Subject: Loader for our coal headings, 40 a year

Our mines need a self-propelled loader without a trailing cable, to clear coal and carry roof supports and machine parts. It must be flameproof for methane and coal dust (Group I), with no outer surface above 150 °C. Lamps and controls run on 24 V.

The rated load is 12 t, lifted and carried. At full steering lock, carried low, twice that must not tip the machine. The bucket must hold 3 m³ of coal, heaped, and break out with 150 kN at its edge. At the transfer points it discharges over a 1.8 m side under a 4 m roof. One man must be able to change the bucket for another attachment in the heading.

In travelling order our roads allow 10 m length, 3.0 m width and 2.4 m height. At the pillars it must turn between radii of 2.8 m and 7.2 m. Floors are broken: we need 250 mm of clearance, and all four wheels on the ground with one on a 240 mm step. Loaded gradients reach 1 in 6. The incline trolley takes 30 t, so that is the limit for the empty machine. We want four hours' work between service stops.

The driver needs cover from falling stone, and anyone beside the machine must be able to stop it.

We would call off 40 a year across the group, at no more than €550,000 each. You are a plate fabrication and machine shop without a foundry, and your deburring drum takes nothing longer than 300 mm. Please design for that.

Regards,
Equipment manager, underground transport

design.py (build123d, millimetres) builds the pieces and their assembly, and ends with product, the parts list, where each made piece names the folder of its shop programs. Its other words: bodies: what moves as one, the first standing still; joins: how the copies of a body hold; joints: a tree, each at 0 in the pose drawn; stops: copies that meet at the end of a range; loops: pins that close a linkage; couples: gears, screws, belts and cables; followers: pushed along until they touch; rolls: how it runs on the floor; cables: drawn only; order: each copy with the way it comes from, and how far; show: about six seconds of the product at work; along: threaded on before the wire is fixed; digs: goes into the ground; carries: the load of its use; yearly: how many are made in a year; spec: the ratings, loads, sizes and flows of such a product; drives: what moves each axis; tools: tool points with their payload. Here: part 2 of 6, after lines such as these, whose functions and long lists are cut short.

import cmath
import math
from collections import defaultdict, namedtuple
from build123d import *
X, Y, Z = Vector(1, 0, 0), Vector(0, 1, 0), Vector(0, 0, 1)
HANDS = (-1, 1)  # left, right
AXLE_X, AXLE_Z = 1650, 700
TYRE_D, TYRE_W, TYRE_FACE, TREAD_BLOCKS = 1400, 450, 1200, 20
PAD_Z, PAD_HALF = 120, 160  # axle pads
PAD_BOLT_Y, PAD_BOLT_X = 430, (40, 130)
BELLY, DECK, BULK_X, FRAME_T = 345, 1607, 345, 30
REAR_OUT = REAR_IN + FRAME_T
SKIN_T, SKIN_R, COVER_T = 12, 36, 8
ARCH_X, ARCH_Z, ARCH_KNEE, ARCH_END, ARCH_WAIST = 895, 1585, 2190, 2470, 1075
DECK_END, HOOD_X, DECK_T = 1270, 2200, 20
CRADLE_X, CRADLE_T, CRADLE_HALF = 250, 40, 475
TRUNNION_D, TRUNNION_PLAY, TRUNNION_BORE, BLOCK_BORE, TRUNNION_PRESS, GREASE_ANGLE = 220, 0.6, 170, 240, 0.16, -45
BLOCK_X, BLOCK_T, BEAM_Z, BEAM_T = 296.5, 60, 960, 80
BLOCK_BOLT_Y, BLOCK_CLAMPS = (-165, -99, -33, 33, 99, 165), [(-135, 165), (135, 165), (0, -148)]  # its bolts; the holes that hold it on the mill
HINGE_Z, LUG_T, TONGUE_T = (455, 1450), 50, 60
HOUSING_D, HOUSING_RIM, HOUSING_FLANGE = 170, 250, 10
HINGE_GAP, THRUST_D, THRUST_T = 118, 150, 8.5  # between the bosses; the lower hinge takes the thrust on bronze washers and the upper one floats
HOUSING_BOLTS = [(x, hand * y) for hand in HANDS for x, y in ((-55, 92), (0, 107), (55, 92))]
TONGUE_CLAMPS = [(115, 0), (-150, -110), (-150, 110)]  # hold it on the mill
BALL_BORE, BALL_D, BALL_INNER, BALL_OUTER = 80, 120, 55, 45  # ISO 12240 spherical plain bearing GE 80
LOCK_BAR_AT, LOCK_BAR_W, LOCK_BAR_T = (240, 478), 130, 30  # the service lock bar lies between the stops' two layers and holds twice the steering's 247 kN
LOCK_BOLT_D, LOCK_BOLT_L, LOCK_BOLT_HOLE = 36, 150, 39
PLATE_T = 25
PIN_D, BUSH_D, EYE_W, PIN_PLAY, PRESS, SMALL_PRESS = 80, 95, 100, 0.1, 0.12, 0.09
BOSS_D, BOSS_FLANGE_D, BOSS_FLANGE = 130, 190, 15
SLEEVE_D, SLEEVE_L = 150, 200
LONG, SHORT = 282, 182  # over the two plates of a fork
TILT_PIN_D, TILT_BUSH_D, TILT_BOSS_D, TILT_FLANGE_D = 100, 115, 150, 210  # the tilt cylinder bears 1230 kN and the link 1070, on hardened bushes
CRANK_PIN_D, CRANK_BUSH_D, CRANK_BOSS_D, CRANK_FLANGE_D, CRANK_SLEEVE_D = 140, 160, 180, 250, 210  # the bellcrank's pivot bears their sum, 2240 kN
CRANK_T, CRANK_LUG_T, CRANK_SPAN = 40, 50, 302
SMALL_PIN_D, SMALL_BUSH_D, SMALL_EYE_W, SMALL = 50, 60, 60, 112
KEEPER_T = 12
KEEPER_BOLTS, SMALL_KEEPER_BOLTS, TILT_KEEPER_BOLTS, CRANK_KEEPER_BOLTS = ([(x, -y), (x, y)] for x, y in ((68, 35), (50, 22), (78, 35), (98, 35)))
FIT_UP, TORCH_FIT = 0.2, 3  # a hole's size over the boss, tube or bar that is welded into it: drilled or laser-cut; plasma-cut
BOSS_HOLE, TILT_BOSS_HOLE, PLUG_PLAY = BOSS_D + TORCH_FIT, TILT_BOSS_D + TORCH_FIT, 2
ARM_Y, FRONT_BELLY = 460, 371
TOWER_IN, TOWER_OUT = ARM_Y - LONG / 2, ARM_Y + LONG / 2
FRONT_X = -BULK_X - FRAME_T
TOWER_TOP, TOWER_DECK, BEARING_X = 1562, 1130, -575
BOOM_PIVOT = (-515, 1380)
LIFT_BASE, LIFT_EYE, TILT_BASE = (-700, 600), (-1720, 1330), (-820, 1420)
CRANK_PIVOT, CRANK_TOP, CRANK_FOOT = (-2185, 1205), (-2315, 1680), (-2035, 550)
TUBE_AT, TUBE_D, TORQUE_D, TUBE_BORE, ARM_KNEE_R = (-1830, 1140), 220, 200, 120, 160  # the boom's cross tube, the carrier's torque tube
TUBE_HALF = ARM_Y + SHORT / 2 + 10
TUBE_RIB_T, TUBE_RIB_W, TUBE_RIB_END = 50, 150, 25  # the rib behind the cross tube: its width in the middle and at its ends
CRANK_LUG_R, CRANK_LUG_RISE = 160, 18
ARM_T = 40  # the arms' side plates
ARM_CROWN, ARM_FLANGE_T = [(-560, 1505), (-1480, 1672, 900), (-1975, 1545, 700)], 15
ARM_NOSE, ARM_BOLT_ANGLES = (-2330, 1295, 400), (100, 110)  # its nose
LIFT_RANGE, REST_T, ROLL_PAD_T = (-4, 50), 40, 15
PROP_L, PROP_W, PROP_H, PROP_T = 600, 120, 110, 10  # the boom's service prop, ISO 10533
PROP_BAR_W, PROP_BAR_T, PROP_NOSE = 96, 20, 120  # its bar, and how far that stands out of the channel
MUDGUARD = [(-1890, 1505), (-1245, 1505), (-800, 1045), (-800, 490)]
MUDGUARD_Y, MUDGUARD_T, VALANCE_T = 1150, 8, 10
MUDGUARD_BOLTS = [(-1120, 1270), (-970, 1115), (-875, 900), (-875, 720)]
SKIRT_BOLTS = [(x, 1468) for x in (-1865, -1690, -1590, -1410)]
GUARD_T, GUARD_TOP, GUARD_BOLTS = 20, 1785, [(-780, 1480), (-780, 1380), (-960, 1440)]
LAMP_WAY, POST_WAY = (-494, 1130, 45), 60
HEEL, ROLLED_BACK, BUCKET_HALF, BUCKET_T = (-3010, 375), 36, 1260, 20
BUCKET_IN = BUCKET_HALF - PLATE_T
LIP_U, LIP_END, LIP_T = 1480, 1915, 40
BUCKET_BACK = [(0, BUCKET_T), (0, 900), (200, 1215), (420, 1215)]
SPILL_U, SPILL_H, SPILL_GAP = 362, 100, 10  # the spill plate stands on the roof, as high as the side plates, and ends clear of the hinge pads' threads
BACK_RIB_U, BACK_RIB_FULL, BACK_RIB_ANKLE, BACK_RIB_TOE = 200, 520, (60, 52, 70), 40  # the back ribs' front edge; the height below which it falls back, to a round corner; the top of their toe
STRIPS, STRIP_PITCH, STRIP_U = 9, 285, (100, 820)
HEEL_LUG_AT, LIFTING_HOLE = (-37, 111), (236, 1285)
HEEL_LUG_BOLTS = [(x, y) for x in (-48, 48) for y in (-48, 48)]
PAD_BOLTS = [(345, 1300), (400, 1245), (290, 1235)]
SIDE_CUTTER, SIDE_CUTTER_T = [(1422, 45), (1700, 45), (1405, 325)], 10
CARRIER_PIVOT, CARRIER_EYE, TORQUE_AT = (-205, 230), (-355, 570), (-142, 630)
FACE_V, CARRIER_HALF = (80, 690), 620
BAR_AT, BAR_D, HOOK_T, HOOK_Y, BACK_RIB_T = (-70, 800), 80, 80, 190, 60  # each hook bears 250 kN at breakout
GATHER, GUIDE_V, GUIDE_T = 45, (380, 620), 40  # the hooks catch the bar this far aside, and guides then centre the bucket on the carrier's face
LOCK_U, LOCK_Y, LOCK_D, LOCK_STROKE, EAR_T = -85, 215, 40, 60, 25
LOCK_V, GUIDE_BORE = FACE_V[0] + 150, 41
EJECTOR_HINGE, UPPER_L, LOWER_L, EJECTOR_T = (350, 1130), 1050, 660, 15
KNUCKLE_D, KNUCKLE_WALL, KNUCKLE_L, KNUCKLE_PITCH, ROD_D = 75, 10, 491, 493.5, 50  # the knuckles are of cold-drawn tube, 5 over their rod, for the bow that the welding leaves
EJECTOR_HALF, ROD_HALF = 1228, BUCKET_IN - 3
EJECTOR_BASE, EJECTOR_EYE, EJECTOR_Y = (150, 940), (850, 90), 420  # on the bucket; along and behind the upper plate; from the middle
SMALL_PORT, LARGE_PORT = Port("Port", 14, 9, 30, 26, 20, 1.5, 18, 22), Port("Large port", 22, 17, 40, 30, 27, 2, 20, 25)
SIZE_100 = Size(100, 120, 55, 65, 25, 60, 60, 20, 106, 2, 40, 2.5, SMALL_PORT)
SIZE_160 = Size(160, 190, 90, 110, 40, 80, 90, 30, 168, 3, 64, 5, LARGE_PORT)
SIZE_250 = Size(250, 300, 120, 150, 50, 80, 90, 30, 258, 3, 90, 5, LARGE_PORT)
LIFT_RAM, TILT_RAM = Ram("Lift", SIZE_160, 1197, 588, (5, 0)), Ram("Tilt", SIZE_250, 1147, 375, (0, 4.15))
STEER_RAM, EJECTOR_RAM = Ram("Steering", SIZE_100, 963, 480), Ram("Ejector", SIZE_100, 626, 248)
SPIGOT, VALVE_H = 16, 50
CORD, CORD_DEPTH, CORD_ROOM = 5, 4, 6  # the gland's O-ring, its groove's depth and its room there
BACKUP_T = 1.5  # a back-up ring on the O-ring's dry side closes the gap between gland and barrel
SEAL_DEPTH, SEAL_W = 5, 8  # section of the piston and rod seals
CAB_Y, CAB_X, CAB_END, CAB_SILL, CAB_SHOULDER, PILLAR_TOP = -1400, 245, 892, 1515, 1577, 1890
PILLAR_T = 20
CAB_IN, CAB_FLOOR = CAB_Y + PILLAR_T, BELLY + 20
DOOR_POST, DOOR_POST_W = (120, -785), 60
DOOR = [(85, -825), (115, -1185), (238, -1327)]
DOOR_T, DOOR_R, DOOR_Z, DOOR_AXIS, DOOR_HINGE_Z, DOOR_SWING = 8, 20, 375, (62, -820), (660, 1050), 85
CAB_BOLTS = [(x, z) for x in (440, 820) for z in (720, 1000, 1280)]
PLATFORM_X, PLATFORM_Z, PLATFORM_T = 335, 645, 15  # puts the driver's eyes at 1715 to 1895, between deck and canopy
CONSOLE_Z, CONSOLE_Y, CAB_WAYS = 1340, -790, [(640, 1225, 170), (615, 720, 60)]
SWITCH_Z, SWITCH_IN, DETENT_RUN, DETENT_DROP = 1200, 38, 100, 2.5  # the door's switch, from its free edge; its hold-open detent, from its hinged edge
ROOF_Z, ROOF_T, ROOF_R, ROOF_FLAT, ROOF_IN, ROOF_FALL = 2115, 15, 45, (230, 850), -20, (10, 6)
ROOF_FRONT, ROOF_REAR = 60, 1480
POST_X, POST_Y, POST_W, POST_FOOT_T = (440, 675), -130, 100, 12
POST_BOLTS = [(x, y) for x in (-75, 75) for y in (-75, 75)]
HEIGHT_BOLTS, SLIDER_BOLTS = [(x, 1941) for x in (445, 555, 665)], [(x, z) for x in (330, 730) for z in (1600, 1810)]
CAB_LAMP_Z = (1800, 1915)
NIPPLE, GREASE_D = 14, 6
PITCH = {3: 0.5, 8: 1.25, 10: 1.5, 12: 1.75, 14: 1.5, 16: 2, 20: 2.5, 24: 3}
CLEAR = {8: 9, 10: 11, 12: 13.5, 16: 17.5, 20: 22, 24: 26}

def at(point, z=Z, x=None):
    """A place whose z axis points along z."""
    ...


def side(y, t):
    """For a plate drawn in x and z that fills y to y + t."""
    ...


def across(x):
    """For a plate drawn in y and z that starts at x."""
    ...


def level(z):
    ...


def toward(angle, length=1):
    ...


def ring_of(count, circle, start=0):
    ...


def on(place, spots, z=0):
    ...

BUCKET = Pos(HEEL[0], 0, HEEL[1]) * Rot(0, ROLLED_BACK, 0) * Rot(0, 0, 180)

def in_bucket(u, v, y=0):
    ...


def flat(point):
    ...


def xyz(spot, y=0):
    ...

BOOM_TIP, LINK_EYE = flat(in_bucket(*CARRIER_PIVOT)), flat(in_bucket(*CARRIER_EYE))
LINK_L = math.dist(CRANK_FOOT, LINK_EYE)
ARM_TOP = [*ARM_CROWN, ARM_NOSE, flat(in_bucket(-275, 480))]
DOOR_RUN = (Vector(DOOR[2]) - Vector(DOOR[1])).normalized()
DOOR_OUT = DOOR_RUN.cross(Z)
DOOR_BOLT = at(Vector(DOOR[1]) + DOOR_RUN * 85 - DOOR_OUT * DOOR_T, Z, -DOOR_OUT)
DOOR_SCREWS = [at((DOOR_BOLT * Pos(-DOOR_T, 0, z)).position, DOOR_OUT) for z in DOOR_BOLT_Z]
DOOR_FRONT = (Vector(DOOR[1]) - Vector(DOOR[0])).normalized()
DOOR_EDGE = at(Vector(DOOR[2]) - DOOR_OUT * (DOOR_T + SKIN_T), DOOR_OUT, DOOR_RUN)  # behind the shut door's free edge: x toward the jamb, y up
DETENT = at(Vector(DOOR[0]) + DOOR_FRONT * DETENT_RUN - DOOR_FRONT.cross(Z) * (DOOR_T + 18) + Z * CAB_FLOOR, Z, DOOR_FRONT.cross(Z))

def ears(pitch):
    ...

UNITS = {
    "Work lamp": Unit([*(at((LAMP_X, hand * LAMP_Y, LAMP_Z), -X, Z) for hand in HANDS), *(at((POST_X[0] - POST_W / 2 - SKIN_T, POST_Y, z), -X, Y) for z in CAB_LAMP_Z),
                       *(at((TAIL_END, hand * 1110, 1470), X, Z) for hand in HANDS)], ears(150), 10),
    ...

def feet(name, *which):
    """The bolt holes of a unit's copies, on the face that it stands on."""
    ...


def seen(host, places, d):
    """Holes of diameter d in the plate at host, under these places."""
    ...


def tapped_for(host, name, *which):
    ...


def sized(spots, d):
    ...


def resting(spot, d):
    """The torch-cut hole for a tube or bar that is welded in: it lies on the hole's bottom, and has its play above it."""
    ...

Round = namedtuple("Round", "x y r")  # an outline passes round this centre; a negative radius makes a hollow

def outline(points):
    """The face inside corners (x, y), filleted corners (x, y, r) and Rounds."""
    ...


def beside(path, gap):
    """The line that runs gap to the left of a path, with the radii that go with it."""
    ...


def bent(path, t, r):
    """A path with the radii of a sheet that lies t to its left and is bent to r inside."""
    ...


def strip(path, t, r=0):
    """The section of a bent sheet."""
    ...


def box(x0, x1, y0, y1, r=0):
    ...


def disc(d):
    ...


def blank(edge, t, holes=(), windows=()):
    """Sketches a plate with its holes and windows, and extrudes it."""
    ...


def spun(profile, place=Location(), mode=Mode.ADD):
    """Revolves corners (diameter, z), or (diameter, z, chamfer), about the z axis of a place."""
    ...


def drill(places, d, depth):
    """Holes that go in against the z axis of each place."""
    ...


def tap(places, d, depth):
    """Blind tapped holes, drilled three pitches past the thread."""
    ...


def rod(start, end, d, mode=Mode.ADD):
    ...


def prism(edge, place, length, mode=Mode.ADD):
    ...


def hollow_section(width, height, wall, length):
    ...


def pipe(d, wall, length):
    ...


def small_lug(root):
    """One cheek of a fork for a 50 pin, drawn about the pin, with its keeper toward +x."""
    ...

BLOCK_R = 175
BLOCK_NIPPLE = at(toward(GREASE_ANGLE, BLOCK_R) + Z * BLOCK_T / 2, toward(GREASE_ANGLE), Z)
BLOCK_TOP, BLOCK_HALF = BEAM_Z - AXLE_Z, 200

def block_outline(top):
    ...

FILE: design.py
def make_trunnion_block():
    """Its top edge is milled parallel to the bore."""
    with BuildPart() as plate:
        blank(block_outline(BLOCK_TOP), BLOCK_T, [(0, 0, BLOCK_BORE), *sized(BLOCK_CLAMPS, CLEAR[10])])
        tap([at((y, BLOCK_TOP, BLOCK_T / 2), Y) for y in BLOCK_BOLT_Y], 24, 36)
        drill([BLOCK_NIPPLE], NIPPLE, NIPPLE)
        drill([BLOCK_NIPPLE], NIPPLE - PITCH[NIPPLE], BLOCK_R - TRUNNION_D / 2)
    return plate.part


def make_trunnion_bush():
    bore, outside = TRUNNION_D + TRUNNION_PRESS, BLOCK_BORE + TRUNNION_PRESS
    with BuildPart() as part:
        spun([(bore, -6, 1), (270, -6, 0.5), (270, 0, 0.5), (outside, 0), (outside, BLOCK_T, 1), (bore, BLOCK_T, 1)])
        drill([BLOCK_NIPPLE], GREASE_D, BLOCK_R - TRUNNION_BORE / 2)
    return part.part


# ---------------------------------------------------------------- Pins, bosses and bushes

Pin = namedtuple("Pin", "name d face keeper bolts grease run play", defaults=[PIN_PLAY])  # face: from the fork's middle to the keeper's seat; run: of the grease groove
LONG_PIN = Pin("Long pin", PIN_D, LONG / 2 + BOSS_FLANGE, "Keeper", KEEPER_BOLTS, 135, 86)
SHORT_PIN = Pin("Short pin", PIN_D, SHORT / 2 + BOSS_FLANGE, "Keeper", KEEPER_BOLTS, 100, 56)
HINGE_PIN = Pin("Hinge pin", PIN_D, LONG / 2 + BOSS_FLANGE, "Keeper", KEEPER_BOLTS, 168, 20, 0.02)  # g6 in the bearing, whose inner ring covers the grease hole and its groove
TILT_PIN = Pin("Tilt pin", TILT_PIN_D, SHORT / 2 + BOSS_FLANGE, "Tilt keeper", TILT_KEEPER_BOLTS, 100, 56)
CRANK_PIN = Pin("Crank pin", CRANK_PIN_D, CRANK_SPAN / 2 + BOSS_FLANGE, "Crank keeper", CRANK_KEEPER_BOLTS, 135, 106)
SMALL_PIN = Pin("Small pin", SMALL_PIN_D, SMALL / 2, "Small keeper", SMALL_KEEPER_BOLTS, 63, 30)
PIN_END, SLOT_DEPTH, SLOT_PLAY, SLOT_R, GROOVE_DEPTH = 22, 11, 0.25, 0.5, 1.5


def pin_boss(span, size=LONG_PIN, d=BOSS_D, flange=BOSS_FLANGE_D, gap=EYE_W + 2):
    reach = (span - gap) / 2
    with BuildPart() as part:
        spun([(size.d, -reach, 1), (d, -reach, 1), (d, 0), (flange, 0), (flange, BOSS_FLANGE, 1), (size.d, BOSS_FLANGE, 1)])
        drill(on(Location(), size.bolts, BOSS_FLANGE), 12, BOSS_FLANGE)
    return part.part


def make_pin_boss():
    return pin_boss(SHORT)


def make_deep_boss():
    return pin_boss(LONG)


def make_hinge_boss():
    return pin_boss(LONG, gap=HINGE_GAP)


def make_tilt_boss():
    return pin_boss(SHORT, TILT_PIN, TILT_BOSS_D, TILT_FLANGE_D)


def make_crank_boss():
    return pin_boss(CRANK_SPAN, CRANK_PIN, CRANK_BOSS_D, CRANK_FLANGE_D, SLEEVE_L + 2)


def sleeve(bore, outside):
    with BuildPart() as part:
        spun([(bore, -SLEEVE_L / 2, 1), (outside, -SLEEVE_L / 2, 1), (outside, SLEEVE_L / 2, 1), (bore, SLEEVE_L / 2, 1)])
    return part.part


def make_sleeve():
    return sleeve(BUSH_D, SLEEVE_D)


def make_crank_sleeve():
    return sleeve(CRANK_BUSH_D, CRANK_SLEEVE_D)


def bush(bore, outside, length, press=PRESS):
    """Pressing closes its bore to size."""
    with BuildPart() as part:
        spun([(bore + press, -length / 2, 1), (outside + press, -length / 2, 1), (outside + press, length / 2, 1), (bore + press, length / 2, 1)])
    return part.part


def make_bush():
    return bush(PIN_D, BUSH_D, EYE_W)


def make_tilt_bush():
    return bush(TILT_PIN_D, TILT_BUSH_D, EYE_W)


def make_crank_bush():
    return bush(CRANK_PIN_D, CRANK_BUSH_D, EYE_W)


def make_small_bush():
    return bush(SMALL_PIN_D, SMALL_BUSH_D, SMALL_EYE_W, SMALL_PRESS)


def pin(size):
    """A ground pin of quenched and tempered bar, with a keeper slot, and a greaseway from the nipple to a groove along its bushes."""
    top, d = size.face + PIN_END, size.d - size.play
    hole = Vector(d / 2 + GREASE_D / 2 - GROOVE_DEPTH, 0, top - size.grease)
    with BuildPart() as part:
        spun([(0, -size.face - 2), (d, -size.face - 2, 2), (d, top, 2), (0, top)])
        slot = box(size.d / 2 - SLOT_DEPTH, size.d, size.face - SLOT_PLAY, size.face + KEEPER_T + SLOT_PLAY, SLOT_R)
        extrude(Plane.XZ * outline(slot), amount=size.d, both=True, mode=Mode.SUBTRACT)
        drill([level(top)], NIPPLE, NIPPLE)
        drill([level(top)], NIPPLE - PITCH[NIPPLE], size.grease + 8)
        drill([at(hole, X)], GREASE_D, hole.X)
        rod(hole, hole - Z * size.run, GREASE_D - 0.01, Mode.SUBTRACT)
        with Locations(hole - Z * size.run):
            Sphere(GREASE_D / 2, mode=Mode.SUBTRACT)
    return part.part


def make_long_pin():
    return pin(LONG_PIN)


def make_short_pin():
    return pin(SHORT_PIN)


def make_hinge_pin():
    return pin(HINGE_PIN)


def make_tilt_pin():
    return pin(TILT_PIN)


def make_crank_pin():
    return pin(CRANK_PIN)


def make_small_pin():
    return pin(SMALL_PIN)


def keeper(size):
    edge, (x, y) = size.d / 2 - SLOT_DEPTH + 0.3, size.bolts[1]
    with BuildPart() as plate:
        blank([(edge, -y - 20, 4), (x + 20, -y - 20, 18), (x + 20, y + 20, 18), (edge, y + 20, 4)], KEEPER_T, sized(size.bolts, CLEAR[12]))
    return plate.part


def make_keeper():
    return keeper(LONG_PIN)


def make_tilt_keeper():
    return keeper(TILT_PIN)


def make_crank_keeper():
    return keeper(CRANK_PIN)


def make_small_keeper():
    return keeper(SMALL_PIN)


def make_bearing_housing():
    """Seat N7; shoulder and cap hold the ring in. Its skirt reaches as far down as the cap stands up."""
    half, seat, top = TONGUE_T / 2, BALL_OUTER / 2, TONGUE_T / 2 + HOUSING_FLANGE
    with BuildPart() as part:
        spun([(110, -top - HOUSING_FLANGE, 1), (HOUSING_D - 0.1, -top - HOUSING_FLANGE, 1), (HOUSING_D - 0.1, half), (HOUSING_RIM, half), (HOUSING_RIM, top, 1), (BALL_D - 0.04, top, 1), (BALL_D - 0.04, -seat), (110, -seat)])
        drill(on(Location(), HOUSING_BOLTS, top), CLEAR[16], HOUSING_FLANGE)
    return part.part


def make_bearing_cap():
    nose = BALL_OUTER / 2 + 0.1 - TONGUE_T / 2 - HOUSING_FLANGE
    with BuildPart() as part:
        spun([(110, nose, 0.5), (BALL_D - 0.1, nose, 1), (BALL_D - 0.1, 0), (HOUSING_RIM, 0), (HOUSING_RIM, HOUSING_FLANGE, 1), (110, HOUSING_FLANGE, 1)])
        drill(on(Location(), HOUSING_BOLTS, HOUSING_FLANGE), CLEAR[16], HOUSING_FLANGE)
    return part.part


def make_thrust_washer():
    with BuildPart() as part:
        spun([(PIN_D + 0.5, 0, 0.5), (THRUST_D, 0, 0.5), (THRUST_D, THRUST_T, 0.5), (PIN_D + 0.5, THRUST_T, 0.5)])
    return part.part


# ---------------------------------------------------------------- Front frame

AXLE_SEAT = AXLE_Z + PAD_Z
AXLE_NOTCH = [(-AXLE_X - PAD_HALF, AXLE_SEAT), (-AXLE_X + PAD_HALF + 80, AXLE_SEAT, 100), (-AXLE_X + PAD_HALF + 160, 560)]
FRONT_FLOOR = FRONT_BELLY + PLATE_T


def make_outer_tower():
    edge = [(-272, TOWER_TOP, 10), (-272, 1460, 100), (-340, 1277, 300), (-340, 700, 300), (-298, 570), (-232, 535, 20), (-232, 460, 20), (-408, FRONT_BELLY),
            (-1250, FRONT_BELLY), *AXLE_NOTCH[::-1], (-AXLE_X - PAD_HALF, 930), (-1480, 1130), (-1150, 1520, 100), (-700, TOWER_TOP),
            (-520, TOWER_TOP), Round(-434, 1620, 65), (-350, TOWER_TOP)]
    holes = [(*BOOM_PIVOT, BOSS_HOLE), (*LIFT_BASE, BOSS_HOLE), (-434, 1620, 50), LAMP_WAY, *sized(MUDGUARD_BOLTS + GUARD_BOLTS, 16)]
    with BuildPart() as plate:
        blank(edge, PLATE_T, holes, [box(-353, -283, 467, 517, 8)])
    return plate.part


def make_inner_tower():
    edge = [(FRONT_X, TOWER_TOP), (FRONT_X, FRONT_FLOOR), (-1150, FRONT_FLOOR), *AXLE_NOTCH[::-1], (-AXLE_X - PAD_HALF, 870), (-1690, 900), (-1480, 1130), (-880, 1240), (-640, TOWER_TOP, 100)]
    with BuildPart() as plate:
        blank(edge, PLATE_T, [(*BOOM_PIVOT, BOSS_HOLE), (*LIFT_BASE, BOSS_HOLE)], [box(-1050, -680, 830, 1060, 80)])
    return plate.part


def make_front_bulkhead():
    wide, narrow = TOWER_OUT - PLATE_T, TOWER_IN + PLATE_T
    half = [(wide, FRONT_FLOOR), (wide, 1150), (narrow, 1150, 30), (narrow, TOWER_TOP)]
    with BuildPart() as plate:
        blank([*half, *((-y, *rest) for y, *rest in half[::-1])], FRAME_T, windows=[box(-105, 105, AXLE_Z - 105, AXLE_Z + 105, 20), box(-260, 260, 860, 1115, 60)])
    return plate.part


def make_tower_floor():
    with BuildPart() as plate:
        blank(box(-1150, -BULK_X, PLATE_T - TOWER_OUT, TOWER_OUT - PLATE_T), PLATE_T, [(-850, y, 120) for y in (-ARM_Y, 0, ARM_Y)])
    return plate.part


def make_tower_deck():
    with BuildPart() as plate:
        blank(box(-1000, FRONT_X, -TOWER_IN, TOWER_IN), PLATE_T, windows=[box(-900, -680, *sorted((hand * 150, hand * 280)), 50) for hand in HANDS])
    return plate.part


def make_bearing_wall():
    host = across(0)
    with BuildPart() as plate:
        blank(box(-TOWER_IN, TOWER_IN, FRONT_FLOOR, TOWER_DECK), PLATE_T, [(0, AXLE_Z, 160), *tapped_for(host, "Centre bearing"), *tapped_for(host, "Manifold")], [box(-165, 165, 930, 1050, 25)])
    return plate.part


def make_axle_pad():
    half = LONG / 2 - PLATE_T
    with BuildPart() as plate:
        blank(box(-PAD_HALF, PAD_HALF, ARM_Y - half, ARM_Y + half), CRADLE_T, [(hand * x, PAD_BOLT_Y, CLEAR[24]) for hand in HANDS for x in PAD_BOLT_X])
    return plate.part


def make_boom_rest():
    """The lowered arm's knee lies in its hollow."""
    knee = xyz(BOOM_PIVOT) + (xyz(TUBE_AT) - xyz(BOOM_PIVOT)).rotate(Axis.Y, LIFT_RANGE[0])
    with BuildPart() as plate:
        blank(box(-1790, -1700, AXLE_SEAT + CRADLE_T, 930), REST_T, [(*flat(knee), 2 * ARM_KNEE_R)])
    return plate.part


def make_tongue():
    half = TOWER_IN + PLATE_T
    with BuildPart() as plate:
        blank([Round(0, 0, 150), (-BULK_X, half), (-BULK_X, -half)], TONGUE_T, [(0, 0, HOUSING_D), *sized(HOUSING_BOLTS, 16), *sized(TONGUE_CLAMPS, CLEAR[10])])
    return plate.part


def make_tilt_lug():
    deck = TOWER_DECK + PLATE_T
    with BuildPart() as plate:
        blank([(FRONT_X, deck), (FRONT_X, 1545), Round(*TILT_BASE, 125), (TILT_BASE[0] - 110, deck)], PLATE_T, [(*TILT_BASE, TILT_BOSS_HOLE)])
    return plate.part


MUDGUARD_R = 20
MUDGUARD_INSIDE = beside(bent(MUDGUARD, -MUDGUARD_T, MUDGUARD_R), -MUDGUARD_T - FIT_UP / 2)


def make_mudguard():
    with BuildPart() as plate:
        extrude(strip(MUDGUARD, -MUDGUARD_T, MUDGUARD_R), amount=MUDGUARD_Y - TOWER_OUT)
        drill([side(-MUDGUARD_Y, MUDGUARD_Y - TOWER_OUT).inverse() * spot for spot in feet("Lock bar")], CLEAR[24], MUDGUARD_T)
    return plate.part


def make_stowage_pad():
    with BuildPart() as plate:  # under the mudguard, for the bolts of lock bar and boom prop
        blank(disc(70), PLATE_T, [(0, 0, 24)])
    return plate.part


def make_lock_bar():
    """Stowed on the left mudguard; for service the two lock bolts hold it between the steering stops, in double shear."""
    ends = ears(2 * LOCK_BAR_AT[0])
    with BuildPart() as plate:
        blank([Round(x, y, LOCK_BAR_W / 2) for x, y in ends], LOCK_BAR_T, [*sized(ends, LOCK_BOLT_HOLE), *sized(UNITS["Lock bar"].feet, CLEAR[24])])
    return plate.part


def make_boom_prop():
    """Stowed on the right mudguard."""
    half, inside = PROP_W / 2, PROP_W / 2 - PROP_T
    with BuildPart() as channel:
        blank([(-half, 0), (half, 0), (half, PROP_H), (inside, PROP_H), (inside, PROP_T), (-inside, PROP_T), (-inside, PROP_H), (-half, PROP_H)], PROP_L - PROP_NOSE)
        drill([at((0, 0, PROP_L / 2 + x), -Y) for x, _ in UNITS["Boom prop"].feet], CLEAR[24], PROP_T)
    return channel.part


def make_prop_bar():
    """Bears between the gland and the rod's eye."""
    with BuildPart() as plate:
        blank(box(-PROP_L / 2, PROP_L / 2, -PROP_BAR_W / 2, PROP_BAR_W / 2), PROP_BAR_T, sized(UNITS["Boom prop"].feet, CLEAR[24]))
    return plate.part


def make_mudguard_flange():
    with BuildPart() as plate:
        blank([(-1560, MUDGUARD_INSIDE[0][1]), *MUDGUARD_INSIDE[1:], (-960, MUDGUARD[3][1]), (-960, 960), (-1330, 1330)], MUDGUARD_T, sized(MUDGUARD_BOLTS, CLEAR[16]))
    return plate.part


def make_valance():
    with BuildPart() as plate:
        blank([*MUDGUARD_INSIDE[:2], (-1060, MUDGUARD_INSIDE[1][1] - 195), (-1275, 1440), (MUDGUARD[0][0], 1440)], VALANCE_T, sized(SKIRT_BOLTS, 10))
    return plate.part


def make_skirt():
    with BuildPart() as plate:
        blank(box(MUDGUARD[0][0], -1300, 1425, 1495, 10), 6, sized(SKIRT_BOLTS, CLEAR[10]))
    return plate.part


def make_lamp_guard():
    edge = [(-695, 1330, 20), (-690, GUARD_TOP, 90), (-1110, GUARD_TOP), (-1365, 1672, 20), (-1330, 1530, 20), (-1220, 1530), (-1020, 1330, 20)]
    with BuildPart() as plate:
        blank(edge, GUARD_T, [(-755, 1635, 55), *sized(GUARD_BOLTS, CLEAR[16])], [[(-885, 1665, 10), (-800, 1745, 10), (-815, 1640, 10)]])
    return plate.part


def make_lamp_plate():
    with BuildPart() as plate:
        blank(box(-95, 95, -95, 95), SKIN_T, [*sized(UNITS["Work lamp"].feet, 10), (0, 0, 30)])
    return plate.part


def make_lamp_roof():
    with BuildPart() as plate:
        blank([(-1110, TOWER_OUT + GUARD_T), (-1110, 810, 20), (-1000, 810, 40), (-800, TOWER_OUT + GUARD_T + 30), (-800, TOWER_OUT + GUARD_T)], SKIN_T)
    return plate.part


# ---------------------------------------------------------------- Boom and linkage

ARM_FLANGE = beside(ARM_TOP, -FIT_UP / 2)
ARM_BELLY, ARM_SHIN = [(-680, 1262), (-1480, 1335)], [(-1925, 975), (-2280, 320)]


def make_arm_side():
    edge = [Round(*BOOM_PIVOT, 130), *ARM_TOP, Round(*BOOM_TIP, 120), (*ARM_SHIN[1], 40), (*ARM_SHIN[0], 160), Round(*TUBE_AT, ARM_KNEE_R),
            (-1620, 1230, 60), (ARM_BELLY[1][0] - 50, ARM_BELLY[1][1] + 4, 100)]
    holes = [resting(BOOM_PIVOT, SLEEVE_D), resting(BOOM_TIP, SLEEVE_D), (*LIFT_EYE, BOSS_HOLE), resting(TUBE_AT, TUBE_D), (*CRANK_PIVOT, CRANK_PIN_D + 10)]
    with BuildPart() as plate:
        blank(edge, ARM_T, holes)
    return plate.part


def on_crown(k, angle):
    """A place on the outside of the arm top's k-th bend, facing so many degrees above +x."""
    before, corner, following = (xyz(point) for point in ARM_FLANGE[k - 1:k + 2])
    ways, radius = [(other - corner).normalized() for other in (before, following)], ARM_FLANGE[k][2]
    centre = corner + (ways[0] + ways[1]).normalized() * radius / math.sin(math.radians(ways[0].get_angle(ways[1]) / 2))
    out = xyz(tuple(toward(angle)))
    return at(centre + out * (radius + ARM_FLANGE_T), out, Y)


ARM_BOLTS = [on_crown(k, angle) for k, angle in enumerate(ARM_BOLT_ANGLES, 1)]  # for the hose clamps of other attachments


def make_arm_top():
    width = SHORT + 20
    with BuildPart() as plate:
        extrude(strip(ARM_FLANGE, -ARM_FLANGE_T), amount=width)
        drill([side(-width / 2, width).inverse() * place for place in ARM_BOLTS], 16, ARM_FLANGE_T + 1)
    return plate.part


NOSE_RUN = (xyz(ARM_TOP[-1]) - xyz(ARM_NOSE)).normalized()
ROLL_PAD = at(xyz(ARM_NOSE) + NOSE_RUN * (in_bucket(*BAR_AT) - xyz(ARM_NOSE)).dot(NOSE_RUN), Y.cross(NOSE_RUN), NOSE_RUN) * level(ARM_FLANGE_T + FIT_UP / 2)


def make_roll_back_pad():
    with BuildPart() as plate:  # the carrier's top bar lies against it
        blank(box(-50, 50, -SHORT / 2, SHORT / 2), ROLL_PAD_T)
    return plate.part


def arm_closer(line):
    with BuildPart() as plate:
        blank(box(0, math.dist(*line) - 60, ARM_T - SHORT / 2, SHORT / 2 - ARM_T), ARM_FLANGE_T)
    return plate.part


def make_arm_belly():
    return arm_closer(ARM_BELLY)


def make_arm_shin():
    return arm_closer(ARM_SHIN)


def make_cross_tube():
    with BuildPart() as tube:
        pipe(TUBE_D, (TUBE_D - TUBE_BORE) / 2, 2 * TUBE_HALF)
    return tube.part


def make_tube_plug():
    with BuildPart() as plate:  # keeps water out of the cross and torque tubes
        blank(disc(TUBE_BORE - PLUG_PLAY), SKIN_T)
    return plate.part


def make_crank_lug():
    with BuildPart() as plate:
        blank([Round(TUBE_AT[0], TUBE_AT[1] + CRANK_LUG_RISE, CRANK_LUG_R), Round(*CRANK_PIVOT, CRANK_LUG_R)], CRANK_LUG_T, [resting(TUBE_AT, TUBE_D), (*CRANK_PIVOT, CRANK_BOSS_D + TORCH_FIT)])
    return plate.part


def make_boom_web():
    with BuildPart() as plate:
        blank(box(TUBE_D / 2, 225, CRANK_SPAN / 2, ARM_Y - SHORT / 2), PLATE_T)
    return plate.part


TUBE_WAY = (xyz(CRANK_PIVOT) - xyz(TUBE_AT)).normalized()


def make_tube_rib():
    """Runs behind the cross tube from arm to arm, against the bellcrank's pull."""
    root, notch = TUBE_D / 2, CRANK_LUG_R - CRANK_LUG_RISE * TUBE_WAY.Z + FIT_UP / 2
    near, far, end = CRANK_SPAN / 2 - CRANK_LUG_T - TORCH_FIT / 2, (CRANK_SPAN + TORCH_FIT) / 2, ARM_Y - SHORT / 2 - 15
    half = [(root, near), (notch, near), (notch, far), (root, far), (root, end), (root + TUBE_RIB_END, end), (root + TUBE_RIB_W, far + 30, 60)]
    with BuildPart() as plate:
        blank([*half, *((x, -y, *rest) for x, y, *rest in half[::-1])], TUBE_RIB_T)
    return plate.part


def make_bellcrank_plate():
    waist = Round(CRANK_PIVOT[0] - 20, CRANK_PIVOT[1], 215)
    with BuildPart() as plate:
        blank([Round(*CRANK_TOP, 120), waist, Round(*CRANK_FOOT, 120), waist], CRANK_T, [*sized([CRANK_TOP, CRANK_FOOT], TILT_BOSS_HOLE), resting(CRANK_PIVOT, CRANK_SLEEVE_D)])
    return plate.part


LINK_R, LINK_WAIST, LINK_CLAMPS = 100, 60, [*ears(50), *ears(150)]  # the small holes hold it on the mill


def make_link():
    """In one piece, without a weld.."""
    half, neck = LINK_L / 2, LINK_L / 2 - 1.2 * LINK_R
    edge = [Round(-half, 0, LINK_R), (-neck, -LINK_WAIST, 40), (neck, -LINK_WAIST, 40), Round(half, 0, LINK_R), (neck, LINK_WAIST, 40), (-neck, LINK_WAIST, 40)]
    with BuildPart() as plate:
        blank(edge, EYE_W, [*sized(ears(LINK_L), TILT_BUSH_D), *sized(LINK_CLAMPS, CLEAR[10])])
    return plate.part


# ---------------------------------------------------------------- Carrier

def make_carrier_face():
    with BuildPart() as plate:
        blank(box(-CARRIER_HALF, CARRIER_HALF, *FACE_V), PLATE_T, tapped_for(BUCKET * across(0), "Lock cylinder"))
    return plate.part


def carrier_lug(eye, radius, hole, low):
    edge = [(-PLATE_T, low), (-PLATE_T, FACE_V[1] + 5), Round(*BAR_AT, 66), *([Round(*TORQUE_AT, 135)] if eye is CARRIER_PIVOT else []), Round(*eye, radius)]
    with BuildPart() as plate:
        blank(edge, PLATE_T, [(*eye, hole), resting(BAR_AT, BAR_D), resting(TORQUE_AT, TORQUE_D)])
    return plate.part


def make_pivot_lug():
    return carrier_lug(CARRIER_PIVOT, 120, BOSS_HOLE, FACE_V[0])


def make_link_lug():
    return carrier_lug(CARRIER_EYE, 125, TILT_BOSS_HOLE, 400)


TORQUE_HALF = TOWER_IN + PLATE_T + 8


def make_torque_tube():
    """Takes the link's pull from the middle of the carrier out to the pivot lugs."""
    with BuildPart() as tube:
        pipe(TORQUE_D, (TORQUE_D - TUBE_BORE) / 2, 2 * TORQUE_HALF)
    return tube.part


def make_top_bar():
    with BuildPart() as bar:
        blank(disc(BAR_D), 2 * CARRIER_HALF)
    return bar.part


def lock_plate(root, bore):
    with BuildPart() as plate:
        blank([(root, -70), (root, 70), (LOCK_U - 55, 55, 40), (LOCK_U - 55, -55, 40)], EAR_T, [(LOCK_U, 0, bore)])
    return plate.part


def make_lock_guide():
    return lock_plate(-PLATE_T, GUIDE_BORE)

# ---------------------------------------------------------------- Bucket and ejector

def make_bucket_side():
    edge = [(10, BUCKET_T), (1741, BUCKET_T), (1741, 40), (367, 1352, 30), (205, 1342, 30), (-62, 796, 100), (-25, 215), Round(*HEEL_LUG_AT, 90)]
    holes = [(*EJECTOR_HINGE, ROD_D + 1.5), (*LIFTING_HOLE, 56), *sized(PAD_BOLTS, 16), *((HEEL_LUG_AT[0] + u, HEEL_LUG_AT[1] + v, 16) for u, v in HEEL_LUG_BOLTS)]
    with BuildPart() as plate:
        blank(edge, PLATE_T, holes)
    return plate.part


def make_side_cutter():
    with BuildPart() as plate:
        blank([(u, v, 8) for u, v in SIDE_CUTTER], SIDE_CUTTER_T)
    return plate.part


def bucket_plate(length, half, t=BUCKET_T, holes=()):
    with BuildPart() as plate:
        blank(box(0, length, -half, half), t, holes)
    return plate.part


def make_bucket_floor():
    return bucket_plate(LIP_U, BUCKET_HALF)


def make_bucket_back():
    return bucket_plate(math.dist(*BUCKET_BACK[:2]), BUCKET_IN)


SHOULDER_RUN = (Vector(BUCKET_BACK[2]) - Vector(BUCKET_BACK[1])).normalized()


def make_bucket_shoulder():
    ways = [(30, 230, EJECTOR_Y + 75, EJECTOR_Y + 275), (50, 230, EJECTOR_Y - 145, EJECTOR_Y - 75)]  # for the ejector's pins, and for its hoses
    with BuildPart() as plate:
        blank(box(BUCKET_T * SHOULDER_RUN.X, math.dist(*BUCKET_BACK[1:3]), -BUCKET_IN, BUCKET_IN), BUCKET_T,
              windows=[box(low, high, *sorted((hand * near, hand * far)), 30) for low, high, near, far in ways for hand in HANDS])
    return plate.part


def make_back_rib():
    """Inside, behind each hook, from floor to roof."""
    (_, fold), (_, roof) = BUCKET_BACK[1:3]
    with BuildPart() as plate:
        blank([*beside(BUCKET_BACK[:3], -BUCKET_T), (230, roof), (290, roof), (BACK_RIB_U, fold, 300), (BACK_RIB_U, BACK_RIB_FULL, 300),
               BACK_RIB_ANKLE, (BACK_RIB_U, BACK_RIB_TOE), (BACK_RIB_U, BUCKET_T)], BACK_RIB_T)
    return plate.part


def make_bucket_roof():
    return bucket_plate(math.dist(*BUCKET_BACK[2:]), BUCKET_IN)


def make_spill_plate():
    return bucket_plate(SPILL_H, BUCKET_IN - SPILL_GAP)


LIP_LAND, LIP_BEVEL = 15, 45


def make_lip():
    length, run = LIP_END - LIP_U, (LIP_T - LIP_LAND) / math.tan(math.radians(LIP_BEVEL))
    with BuildPart() as plate:
        blank(box(0, length, -BUCKET_HALF, BUCKET_HALF), LIP_T)
        prism([(length, LIP_LAND), (length, LIP_T), (length - run, LIP_T)], side(-BUCKET_HALF, 2 * BUCKET_HALF), 2 * BUCKET_HALF, Mode.SUBTRACT)
    return plate.part


def make_wear_strip():
    return bucket_plate(STRIP_U[1] - STRIP_U[0], 70, PLATE_T)


def make_heel_shoe():
    return bucket_plate(230, 1220, PLATE_T)


def make_heel_lug():
    with BuildPart() as plate:
        blank(disc(196), SKIN_T, [(0, 0, 30), *sized(HEEL_LUG_BOLTS, CLEAR[16])])
    return plate.part


def make_hinge_pad():
    """Covers the end of the ejector's hinge rod."""
    with BuildPart() as plate:
        blank([(367, 1352, 30), (205, 1342, 30), (165, 1255, 10), Round(*EJECTOR_HINGE, 50), (450, 1270, 10)], SKIN_T, [(*LIFTING_HOLE, 56), *sized(PAD_BOLTS, CLEAR[16])])
    return plate.part


def make_hook():
    """It wraps the bucket's fold, 165 deep over the bar.."""
    (u, v), fold = BAR_AT, BUCKET_BACK[1]
    crown = [fold, tuple(Vector(fold) + SHOULDER_RUN * 150)[:2], (u - 70, v + 200, 120), (u - 165, v + 80, 100), (u - 95, v - 30, 15)]
    with BuildPart() as plate:
        blank([*crown, (u - 46, v - 30), Round(u, v - 0.3, -BAR_D / 2 - 0.4), (u + 42, v - 40), (0, v - 60)], HOOK_T)
    return plate.part


def make_bucket_guide():
    """Its slope of 22 degrees slides the bucket along the bar as the carrier rolls back.."""
    near, tip = CARRIER_HALF + 3, -PLATE_T - 2.5 * GATHER
    with BuildPart() as plate:
        blank([(0, near), (-PLATE_T, near), (tip, near + GATHER), (tip, near + GATHER + 25, 10), (0, near + 140)], GUIDE_T)
    return plate.part


def make_lock_ear():
    return lock_plate(0, LOCK_D + 4)


def make_ejector_base_lug():
    reach = (Vector(EJECTOR_BASE) - Vector(BUCKET_BACK[1])).cross(SHOULDER_RUN).Z - BUCKET_T
    return small_lug([(reach, -85), (reach, 230)])  # from fold to fold of the shoulder


def make_ejector_eye_lug():
    reach = EJECTOR_EYE[1] - EJECTOR_T / 2
    return small_lug([(reach, -150), (reach, 150)])


KNUCKLE_GAP = KNUCKLE_D / 2


def relieved(x, rows, depth):
    """The corners of a plate's edge that stands back from the other leaf's knuckles."""
    half = KNUCKLE_PITCH / 2 + 3
    corners = [(x + step, row * KNUCKLE_PITCH + y) for row in rows for step, y in ((0, -half), (depth, -half), (depth, half), (0, half))]
    return [(x, max(-EJECTOR_HALF, min(y, EJECTOR_HALF))) for x, y in corners]


def make_upper_ejector_plate():
    length = UPPER_L - 2 * KNUCKLE_GAP
    with BuildPart() as plate:
        blank([(0, -EJECTOR_HALF), (length, -EJECTOR_HALF), *relieved(length, (-1, 1), -5), (length, EJECTOR_HALF), (0, EJECTOR_HALF)], EJECTOR_T)
    return plate.part


def make_lower_ejector_plate():
    length = LOWER_L - KNUCKLE_GAP - ROD_D / 2
    with BuildPart() as plate:
        blank([(length, -EJECTOR_HALF), *relieved(0, (-2, 0, 2), 5)[1:-1], (length, EJECTOR_HALF)], EJECTOR_T)
    return plate.part


def make_ejector_rib():
    with BuildPart() as plate:
        blank([(60, 0), (UPPER_L - 60, 0), (UPPER_L - 200, 90, 50), (250, 90, 50)], EJECTOR_T)
    return plate.part


KNUCKLE_NIPPLE = at((0, KNUCKLE_D / 2, KNUCKLE_L / 2), Y)  # behind the plate


def make_knuckle():
    with BuildPart() as tube:
        pipe(KNUCKLE_D, KNUCKLE_WALL, KNUCKLE_L)
        drill([KNUCKLE_NIPPLE], NIPPLE, KNUCKLE_WALL + 2)
    return tube.part


def make_hinge_rod():
    with BuildPart() as bar:
        blank(disc(ROD_D), 2 * BUCKET_HALF - 1)
    return bar.part


def make_knee_rod():
    """The knee's hinge pin, and the scraper at the lower plate's edge."""
    with BuildPart() as bar:
        blank(disc(ROD_D), 2 * ROD_HALF)
    return bar.part


def make_knee_washer():
    with BuildPart() as plate:
        blank(disc(70), 2, [(0, 0, ROD_D + 0.5)])
    return plate.part


# ---------------------------------------------------------------- Cylinders

def barrel_length(ram):
    return SPIGOT + ram.size.piston + ram.stroke + ram.size.gland


def rod_length(ram):
    return ram.closed - 2 * ram.size.foot - ram.size.cap - SPIGOT - ram.size.piston


def ports(ram):
    return SPIGOT + 8, barrel_length(ram) - ram.size.gland - 8


def groove(face, root, middle, width):
    """The four corners of a seal's groove, from below."""
    low, high = middle - width / 2, middle + width / 2
    return [(face, low), (root, low), (root, high), (face, high)]


def barrel(ram):
    size, length = ram.size, barrel_length(ram)
    thread, relief = length - size.gland / 2, length - size.gland / 2 - 2 * size.pitch
    with BuildPart() as part:
        spun([(size.bore, 0), (size.outside, 0), (size.outside, length), (size.thread, length, 1), (size.thread, thread), (size.thread + 1, thread), (size.thread + 1, relief), (size.bore, relief, 1.5)])
        drill([at((size.outside / 2, 0, z), X) for z in ports(ram)], size.port.hole, size.outside / 2)
    return part.part


def undercut(size):
    """Behind the rod's thread; its O-ring keeps the oil from passing the piston there."""
    return size.stud - 1.5 * size.pitch


def weld_depth(size):
    return (size.outside - size.bore) // 2 - 3


def rod_cone(size):
    return round(0.4 * size.rod)


def piston_rod(ram):
    """Its end is coned almost to the middle, so that the eye is welded through the whole section."""
    size, length = ram.size, rod_length(ram)
    d, root, relief = size.rod - PIN_PLAY, undercut(size), -2 * size.pitch
    with BuildPart() as part:
        spun([(0, 2 - size.piston), (size.stud, 2 - size.piston, size.pitch), (size.stud, relief), (root, relief), (root, 0), (d, 0, 1), (d, length, rod_cone(size)), (0, length)])
    return part.part


def cap(size):
    with BuildPart() as part:
        spun([(0, -size.cap), (size.outside, -size.cap, 6), (size.outside, 0, weld_depth(size)), (size.bore - 0.3, 0), (size.bore - 0.3, SPIGOT, 1), (0, SPIGOT)])
    return part.part


def piston(size):
    d, nose, top = size.bore - 0.2, size.bore - 20, size.piston - SPIGOT
    seal = groove(d, size.bore - 2 * SEAL_DEPTH, size.piston / 2, SEAL_W + 0.4)
    recess = undercut(size) + 1.6 * size.cord  # squeezes the O-ring by a fifth
    seat = [(recess, size.piston, 0.5), (recess, size.piston - 2 * size.pitch), (size.stud, size.piston - 2 * size.pitch)]
    with BuildPart() as part:
        spun([(size.stud, 0, 1), (nose, 0, 1), (nose, SPIGOT), (d, SPIGOT, 1), *seal, (d, top, 1), (nose, top), (nose, size.piston, 1), *seat])
    return part.part


WIPER_W, WIPER_T = 8, 7


def static_seal(size):
    """The middle of the gland's O-ring, from the barrel's mouth."""
    return -0.8 * size.gland


def gland(size):
    d, root, relief = size.bore - 0.1, size.thread - 1.5 * size.pitch, -2 * size.pitch
    static = groove(d, size.bore - 2 * CORD_DEPTH, static_seal(size) + BACKUP_T / 2, CORD_ROOM + BACKUP_T)
    rod_seal = groove(size.rod, size.rod + 2 * SEAL_DEPTH, -size.gland / 4, SEAL_W + 0.4)
    wiper = [(size.rod + WIPER_W, size.head), (size.rod + WIPER_W, size.head - WIPER_T), (size.rod, size.head - WIPER_T)]
    with BuildPart() as part:
        spun([(size.rod, -size.gland, 1), (d, -size.gland, 1.5), *static, (d, 3 - size.gland / 2), (size.thread, 3 - size.gland / 2, 2), (size.thread, relief), (root, relief), (root, 0),
              (size.outside, 0), (size.outside, size.head, 2), *wiper, *rod_seal[::-1]])
        drill(on(Location(), ring_of(2, (size.outside + size.rod) / 2 + 4), size.head), 10, 10)  # for a face spanner
    return part.part


def eye(foot, radius, half, width, bore):
    with BuildPart() as plate:
        blank([Round(0, 0, radius), (foot, -half), (foot, half)], width, [(0, 0, bore)])
    return plate.part


def make_eye():
    return eye(SIZE_160.foot, 90, 65, EYE_W, BUSH_D)


def make_tilt_eye():
    return eye(SIZE_250.foot, 105, 75, EYE_W, TILT_BUSH_D)


def make_small_eye():
    return eye(SIZE_100.foot, 52, 38, SMALL_EYE_W, SMALL_BUSH_D)


def port_boss(size):
    with BuildPart() as part:
        spun([(size.bore, -8), (size.hole - FIT_UP, -8, 0.5), (size.hole - FIT_UP, 0), (size.body, 0), (size.body, size.height, 1), (size.bore, size.height)])
        drill([level(size.height)], size.thread, size.tapped)
        drill([level(size.height)], size.thread - size.pitch, size.drilled)
    return part.part


def make_port():
    return port_boss(SMALL_PORT)


def make_large_port():
    return port_boss(LARGE_PORT)


def make_lift_barrel():
    return barrel(LIFT_RAM)


def make_tilt_barrel():
    return barrel(TILT_RAM)


def make_steering_barrel():
    return barrel(STEER_RAM)


def make_ejector_barrel():
    return barrel(EJECTOR_RAM)


def make_lift_rod():
    return piston_rod(LIFT_RAM)


def make_tilt_rod():
    return piston_rod(TILT_RAM)


def make_steering_rod():
    return piston_rod(STEER_RAM)


def make_ejector_rod():
    return piston_rod(EJECTOR_RAM)


def make_cap_100():
    return cap(SIZE_100)


def make_cap_160():
    return cap(SIZE_160)


def make_cap_250():
    return cap(SIZE_250)


def make_piston_100():
    return piston(SIZE_100)


def make_piston_160():
    return piston(SIZE_160)


def make_piston_250():
    return piston(SIZE_250)


def make_gland_100():
    return gland(SIZE_100)


def make_gland_160():
    return gland(SIZE_160)


def make_gland_250():
    return gland(SIZE_250)


# ---------------------------------------------------------------- Cab and canopy

POST_FRONT, POST_BACK = DOOR_POST[0] - DOOR_POST_W / 2, DOOR_POST[0] + DOOR_POST_W / 2
POST_INNER = DOOR_POST[1] + DOOR_POST_W / 2
CAB_WALL = [(POST_BACK + 0.2, POST_INNER - 13), (BULK_X + 36, -REAR_OUT), (CAB_END - SKIN_T, -REAR_OUT)]
JAMB_Y, DROP_OUT = -1335, 32


SHOE, SHOE_W = (12, 52), 20  # the door bolt's wedge, from the door's inner face
OPEN_DETENT = Vector(DOOR_AXIS) + (DETENT.position - Vector(DOOR_AXIS)).rotate(Axis.Z, -DOOR_SWING)


def make_cab_floor():
    """Its lobe under the hinge carries the door's detent, which drops into a hole when the door is wide open."""
    lobe = [(-75, -860, 20), (-30, -935, 60), (60, -975, 60), (98, -975)]
    edge = [(BULK_X + 32, -REAR_OUT), (POST_BACK, POST_INNER), (POST_FRONT, POST_INNER), *lobe, DOOR[1], (CAB_X, JAMB_Y), (CAB_X, CAB_IN), (CAB_END, CAB_IN), (CAB_END, -REAR_OUT)]
    keep = [(*tuple((DOOR_BOLT * Pos(x, y)).position)[:2], r) for x, y, r in box(SHOE[0] - 2, SHOE[1] + 4, -SHOE_W / 2 - 5, SHOE_W / 2 + 5, 8)]
    with BuildPart() as plate:
        blank(edge, CAB_FLOOR - BELLY, [(OPEN_DETENT.X, OPEN_DETENT.Y, 11)], [keep])
    return plate.part


def make_seat_platform():
    wall, host = -REAR_OUT - SKIN_T, level(0)
    with BuildPart() as plate:
        blank([(PLATFORM_X, CAB_IN), (CAB_END - SKIN_T, CAB_IN), (CAB_END - SKIN_T, wall), (PLATFORM_X + 75, wall), (PLATFORM_X, wall - 70)], PLATFORM_T, [*tapped_for(host, "Seat"), *tapped_for(host, "Pedal")])
    return plate.part


def make_riser():
    with BuildPart() as plate:
        blank(box(CAB_IN, -REAR_OUT - SKIN_T - 70, CAB_FLOOR, PLATFORM_Z - PLATFORM_T), SKIN_T)
    return plate.part


def make_cab_side():
    edge = [(CAB_X, BELLY), (CAB_END + 4, BELLY), (905, ARCH_WAIST), (1005, 1315), (1180, 1550), (1195, CAB_SHOULDER), (875, CAB_SHOULDER, 10), (800, PILLAR_TOP), (CAB_X, PILLAR_TOP)]
    with BuildPart() as plate:
        blank(edge, PILLAR_T, sized(SLIDER_BOLTS, 16))
    return plate.part


def make_jamb():
    with BuildPart() as plate:
        blank([(CAB_IN, CAB_FLOOR), (JAMB_Y, CAB_FLOOR), (JAMB_Y, CAB_SILL), (CAB_IN + 25, PILLAR_TOP), (CAB_IN, PILLAR_TOP)], SKIN_T)
    return plate.part


def make_door_stop():
    """The door shuts against it."""
    jamb, lap, tab = (JAMB_Y - (DOOR_EDGE * level(SKIN_T)).position.Y) / DOOR_RUN.Y, -25, -SWITCH_IN - 28
    edge = [(lap, CAB_FLOOR), (jamb, CAB_FLOOR), (jamb, CAB_SILL), (lap, CAB_SILL), (lap, SWITCH_Z + 100), (tab, SWITCH_Z + 60, 10), (tab, SWITCH_Z - 60, 10), (lap, SWITCH_Z - 100)]
    with BuildPart() as plate:
        blank(edge, SKIN_T, [(-SWITCH_IN, SWITCH_Z, 32), *tapped_for(DOOR_EDGE, "Door switch")])
    return plate.part


def make_cab_back():
    with BuildPart() as plate:
        blank(box(CAB_IN, -REAR_OUT, CAB_FLOOR, CAB_SHOULDER), SKIN_T)
    return plate.part


def make_cab_shoulder():
    with BuildPart() as plate:
        blank([(CAB_END, CAB_IN), (1185, CAB_IN), (1185, -TYRE_FACE - 3), (CAB_END, -TYRE_FACE - 3)], SKIN_T)
    return plate.part


def make_cab_wall():
    with BuildPart() as plate:
        extrude(strip(CAB_WALL, -SKIN_T, SKIN_R), amount=CAB_SILL - CAB_FLOOR)
        drill([at((x, -REAR_OUT, z - CAB_FLOOR), Y) for x, z in CAB_BOLTS], CLEAR[16], SKIN_T)
        for x, z, d in CAB_WAYS:
            drill([at((x, -REAR_OUT, z - CAB_FLOOR), Y)], d, SKIN_T)
    return plate.part


CONTROLS = {"Joystick": (), "Twin lever": (), "Park valve": (), "Fire knob": (), "Display": (), "Stop button": (0,), "Start button": ()}  # on the console: which copies, if not all


def make_console():
    """Each control's lines go down through a hole under it.."""
    host, wall = level(0), -REAR_OUT - SKIN_T
    holes = [hole for name, which in CONTROLS.items() for hole in (*tapped_for(host, name, *which), *seen(host, UNITS[name].places[:1 if which else None], 54))]
    with BuildPart() as plate:
        blank([(410, wall), (380, wall - 60), (380, CONSOLE_Y, 30), (CAB_END - SKIN_T, CONSOLE_Y), (CAB_END - SKIN_T, wall)], SKIN_T, holes)
    return plate.part


def make_door_post():
    with BuildPart() as tube:
        hollow_section(DOOR_POST_W, DOOR_POST_W, 5, PILLAR_TOP - 40 - CAB_FLOOR)
    return tube.part


def make_door():
    with BuildPart() as plate:
        extrude(strip(DOOR, DOOR_T, DOOR_R), amount=CAB_SILL - DOOR_Z)
        drill([level(-DOOR_Z) * screw for screw in DOOR_SCREWS], CLEAR[10], DOOR_T)
    return plate.part


def make_door_grille():
    height = 430
    with BuildPart() as plate:
        extrude(strip(DOOR, DOOR_T, DOOR_R), amount=height)
        for start, end, margins in ((DOOR[0], DOOR[1], (20, 45)), (DOOR[1], DOOR[2], (45, 20))):
            run = Vector(end) - Vector(start)
            for z in range(20, height - 50, 57):
                prism(box(margins[0], run.length - margins[1], z, z + 45, 6), at(start, run.cross(Z), run) * Pos(0, 0, -DOOR_T), DOOR_T, Mode.SUBTRACT)
    return plate.part


HANDLE_D, HANDLE_R = 22, 35
HANDLE_FEET = Vector(DOOR[0]) + DOOR_FRONT * 50 + Z * 970, Vector(DOOR[2]) - DOOR_RUN * 45 + Z * 1270
HANDLE = [HANDLE_FEET[0], HANDLE_FEET[0] + DOOR_FRONT.cross(Z) * 70, Vector(DOOR[1]) + (DOOR_FRONT.cross(Z) + DOOR_OUT) * 38 + Z * 1190, HANDLE_FEET[1] + DOOR_OUT * 70, HANDLE_FEET[1]]


def make_door_handle():
    with BuildPart() as bar:
        with BuildLine() as path:
            FilletPolyline(*HANDLE, radius=HANDLE_R)
        with BuildSketch(Plane(HANDLE[0], z_dir=HANDLE[1] - HANDLE[0])):
            Circle(HANDLE_D / 2)
        sweep(path=path.wire())
    return bar.part


ROOF_LINE = [(ROOF_FRONT, ROOF_Z - (ROOF_FLAT[0] - ROOF_FRONT) * math.tan(math.radians(ROOF_FALL[0]))), *((x, ROOF_Z) for x in ROOF_FLAT),
             (ROOF_REAR, ROOF_Z - (ROOF_REAR - ROOF_FLAT[1]) * math.tan(math.radians(ROOF_FALL[1])))]
ROOF_W = ROOF_IN - CAB_Y + 10
ROOF_FLAPS = [at(xyz(ROOF_LINE[0], ROOF_IN), xyz(tuple(toward(90 + ROOF_FALL[0]))), -Y), at(xyz(ROOF_LINE[3], ROOF_IN), xyz(tuple(toward(90 - ROOF_FALL[1]))), -Y)]
ROOF_EDGES, RIM_W = (1080, 1280), 40  # the straight lengths of its front and rear edge
BEAM_W, BEAM_H = 60, 120


def make_roof():
    host = side(ROOF_IN - ROOF_W, ROOF_W).inverse()
    with BuildPart() as plate:
        extrude(strip(ROOF_LINE, ROOF_T, ROOF_R), amount=ROOF_W)
        for flap, edge, depth in zip(ROOF_FLAPS, ROOF_EDGES, (140, -560)):
            prism([(edge, 0), (ROOF_W, 0), (ROOF_W, depth)], host * flap, ROOF_T, Mode.SUBTRACT)
    return plate.part


def make_roof_rim():
    with BuildPart() as tube:
        hollow_section(RIM_W, RIM_W, 5, ROOF_EDGES[0])
    return tube.part


def make_roof_beam():
    with BuildPart() as tube:
        hollow_section(BEAM_W, BEAM_H, 6, POST_Y + POST_W / 2 - CAB_IN - 20)
    return tube.part


def make_slider():
    with BuildPart() as plate:
        blank(box(275, 790, 1350, ROOF_Z), 20, [*sized(HEIGHT_BOLTS, 20), *sized(SLIDER_BOLTS, CLEAR[16])])
    return plate.part


def make_height_plate():
    """Bolted to the slider; it stands on the pillar and carries the canopy."""
    with BuildPart() as plate:
        blank(box(267, 798, PILLAR_TOP, 2080, 10), PILLAR_T, sized(HEIGHT_BOLTS, CLEAR[20]))
    return plate.part


POST_Z = DECK + DECK_T + POST_FOOT_T


def make_canopy_post():
    with BuildPart() as tube:
        hollow_section(POST_W, POST_W, 8, ROOF_Z - POST_Z)
        drill([at((-POST_W / 2, 0, z - POST_Z), -X) for z in CAB_LAMP_Z], 20, 8)
    return tube.part


def make_post_foot():
    with BuildPart() as plate:
        blank(box(-95, 95, -100, 100, 15), POST_FOOT_T, [(0, 0, POST_WAY + 15), *sized(POST_BOLTS, CLEAR[16])])
    return plate.part
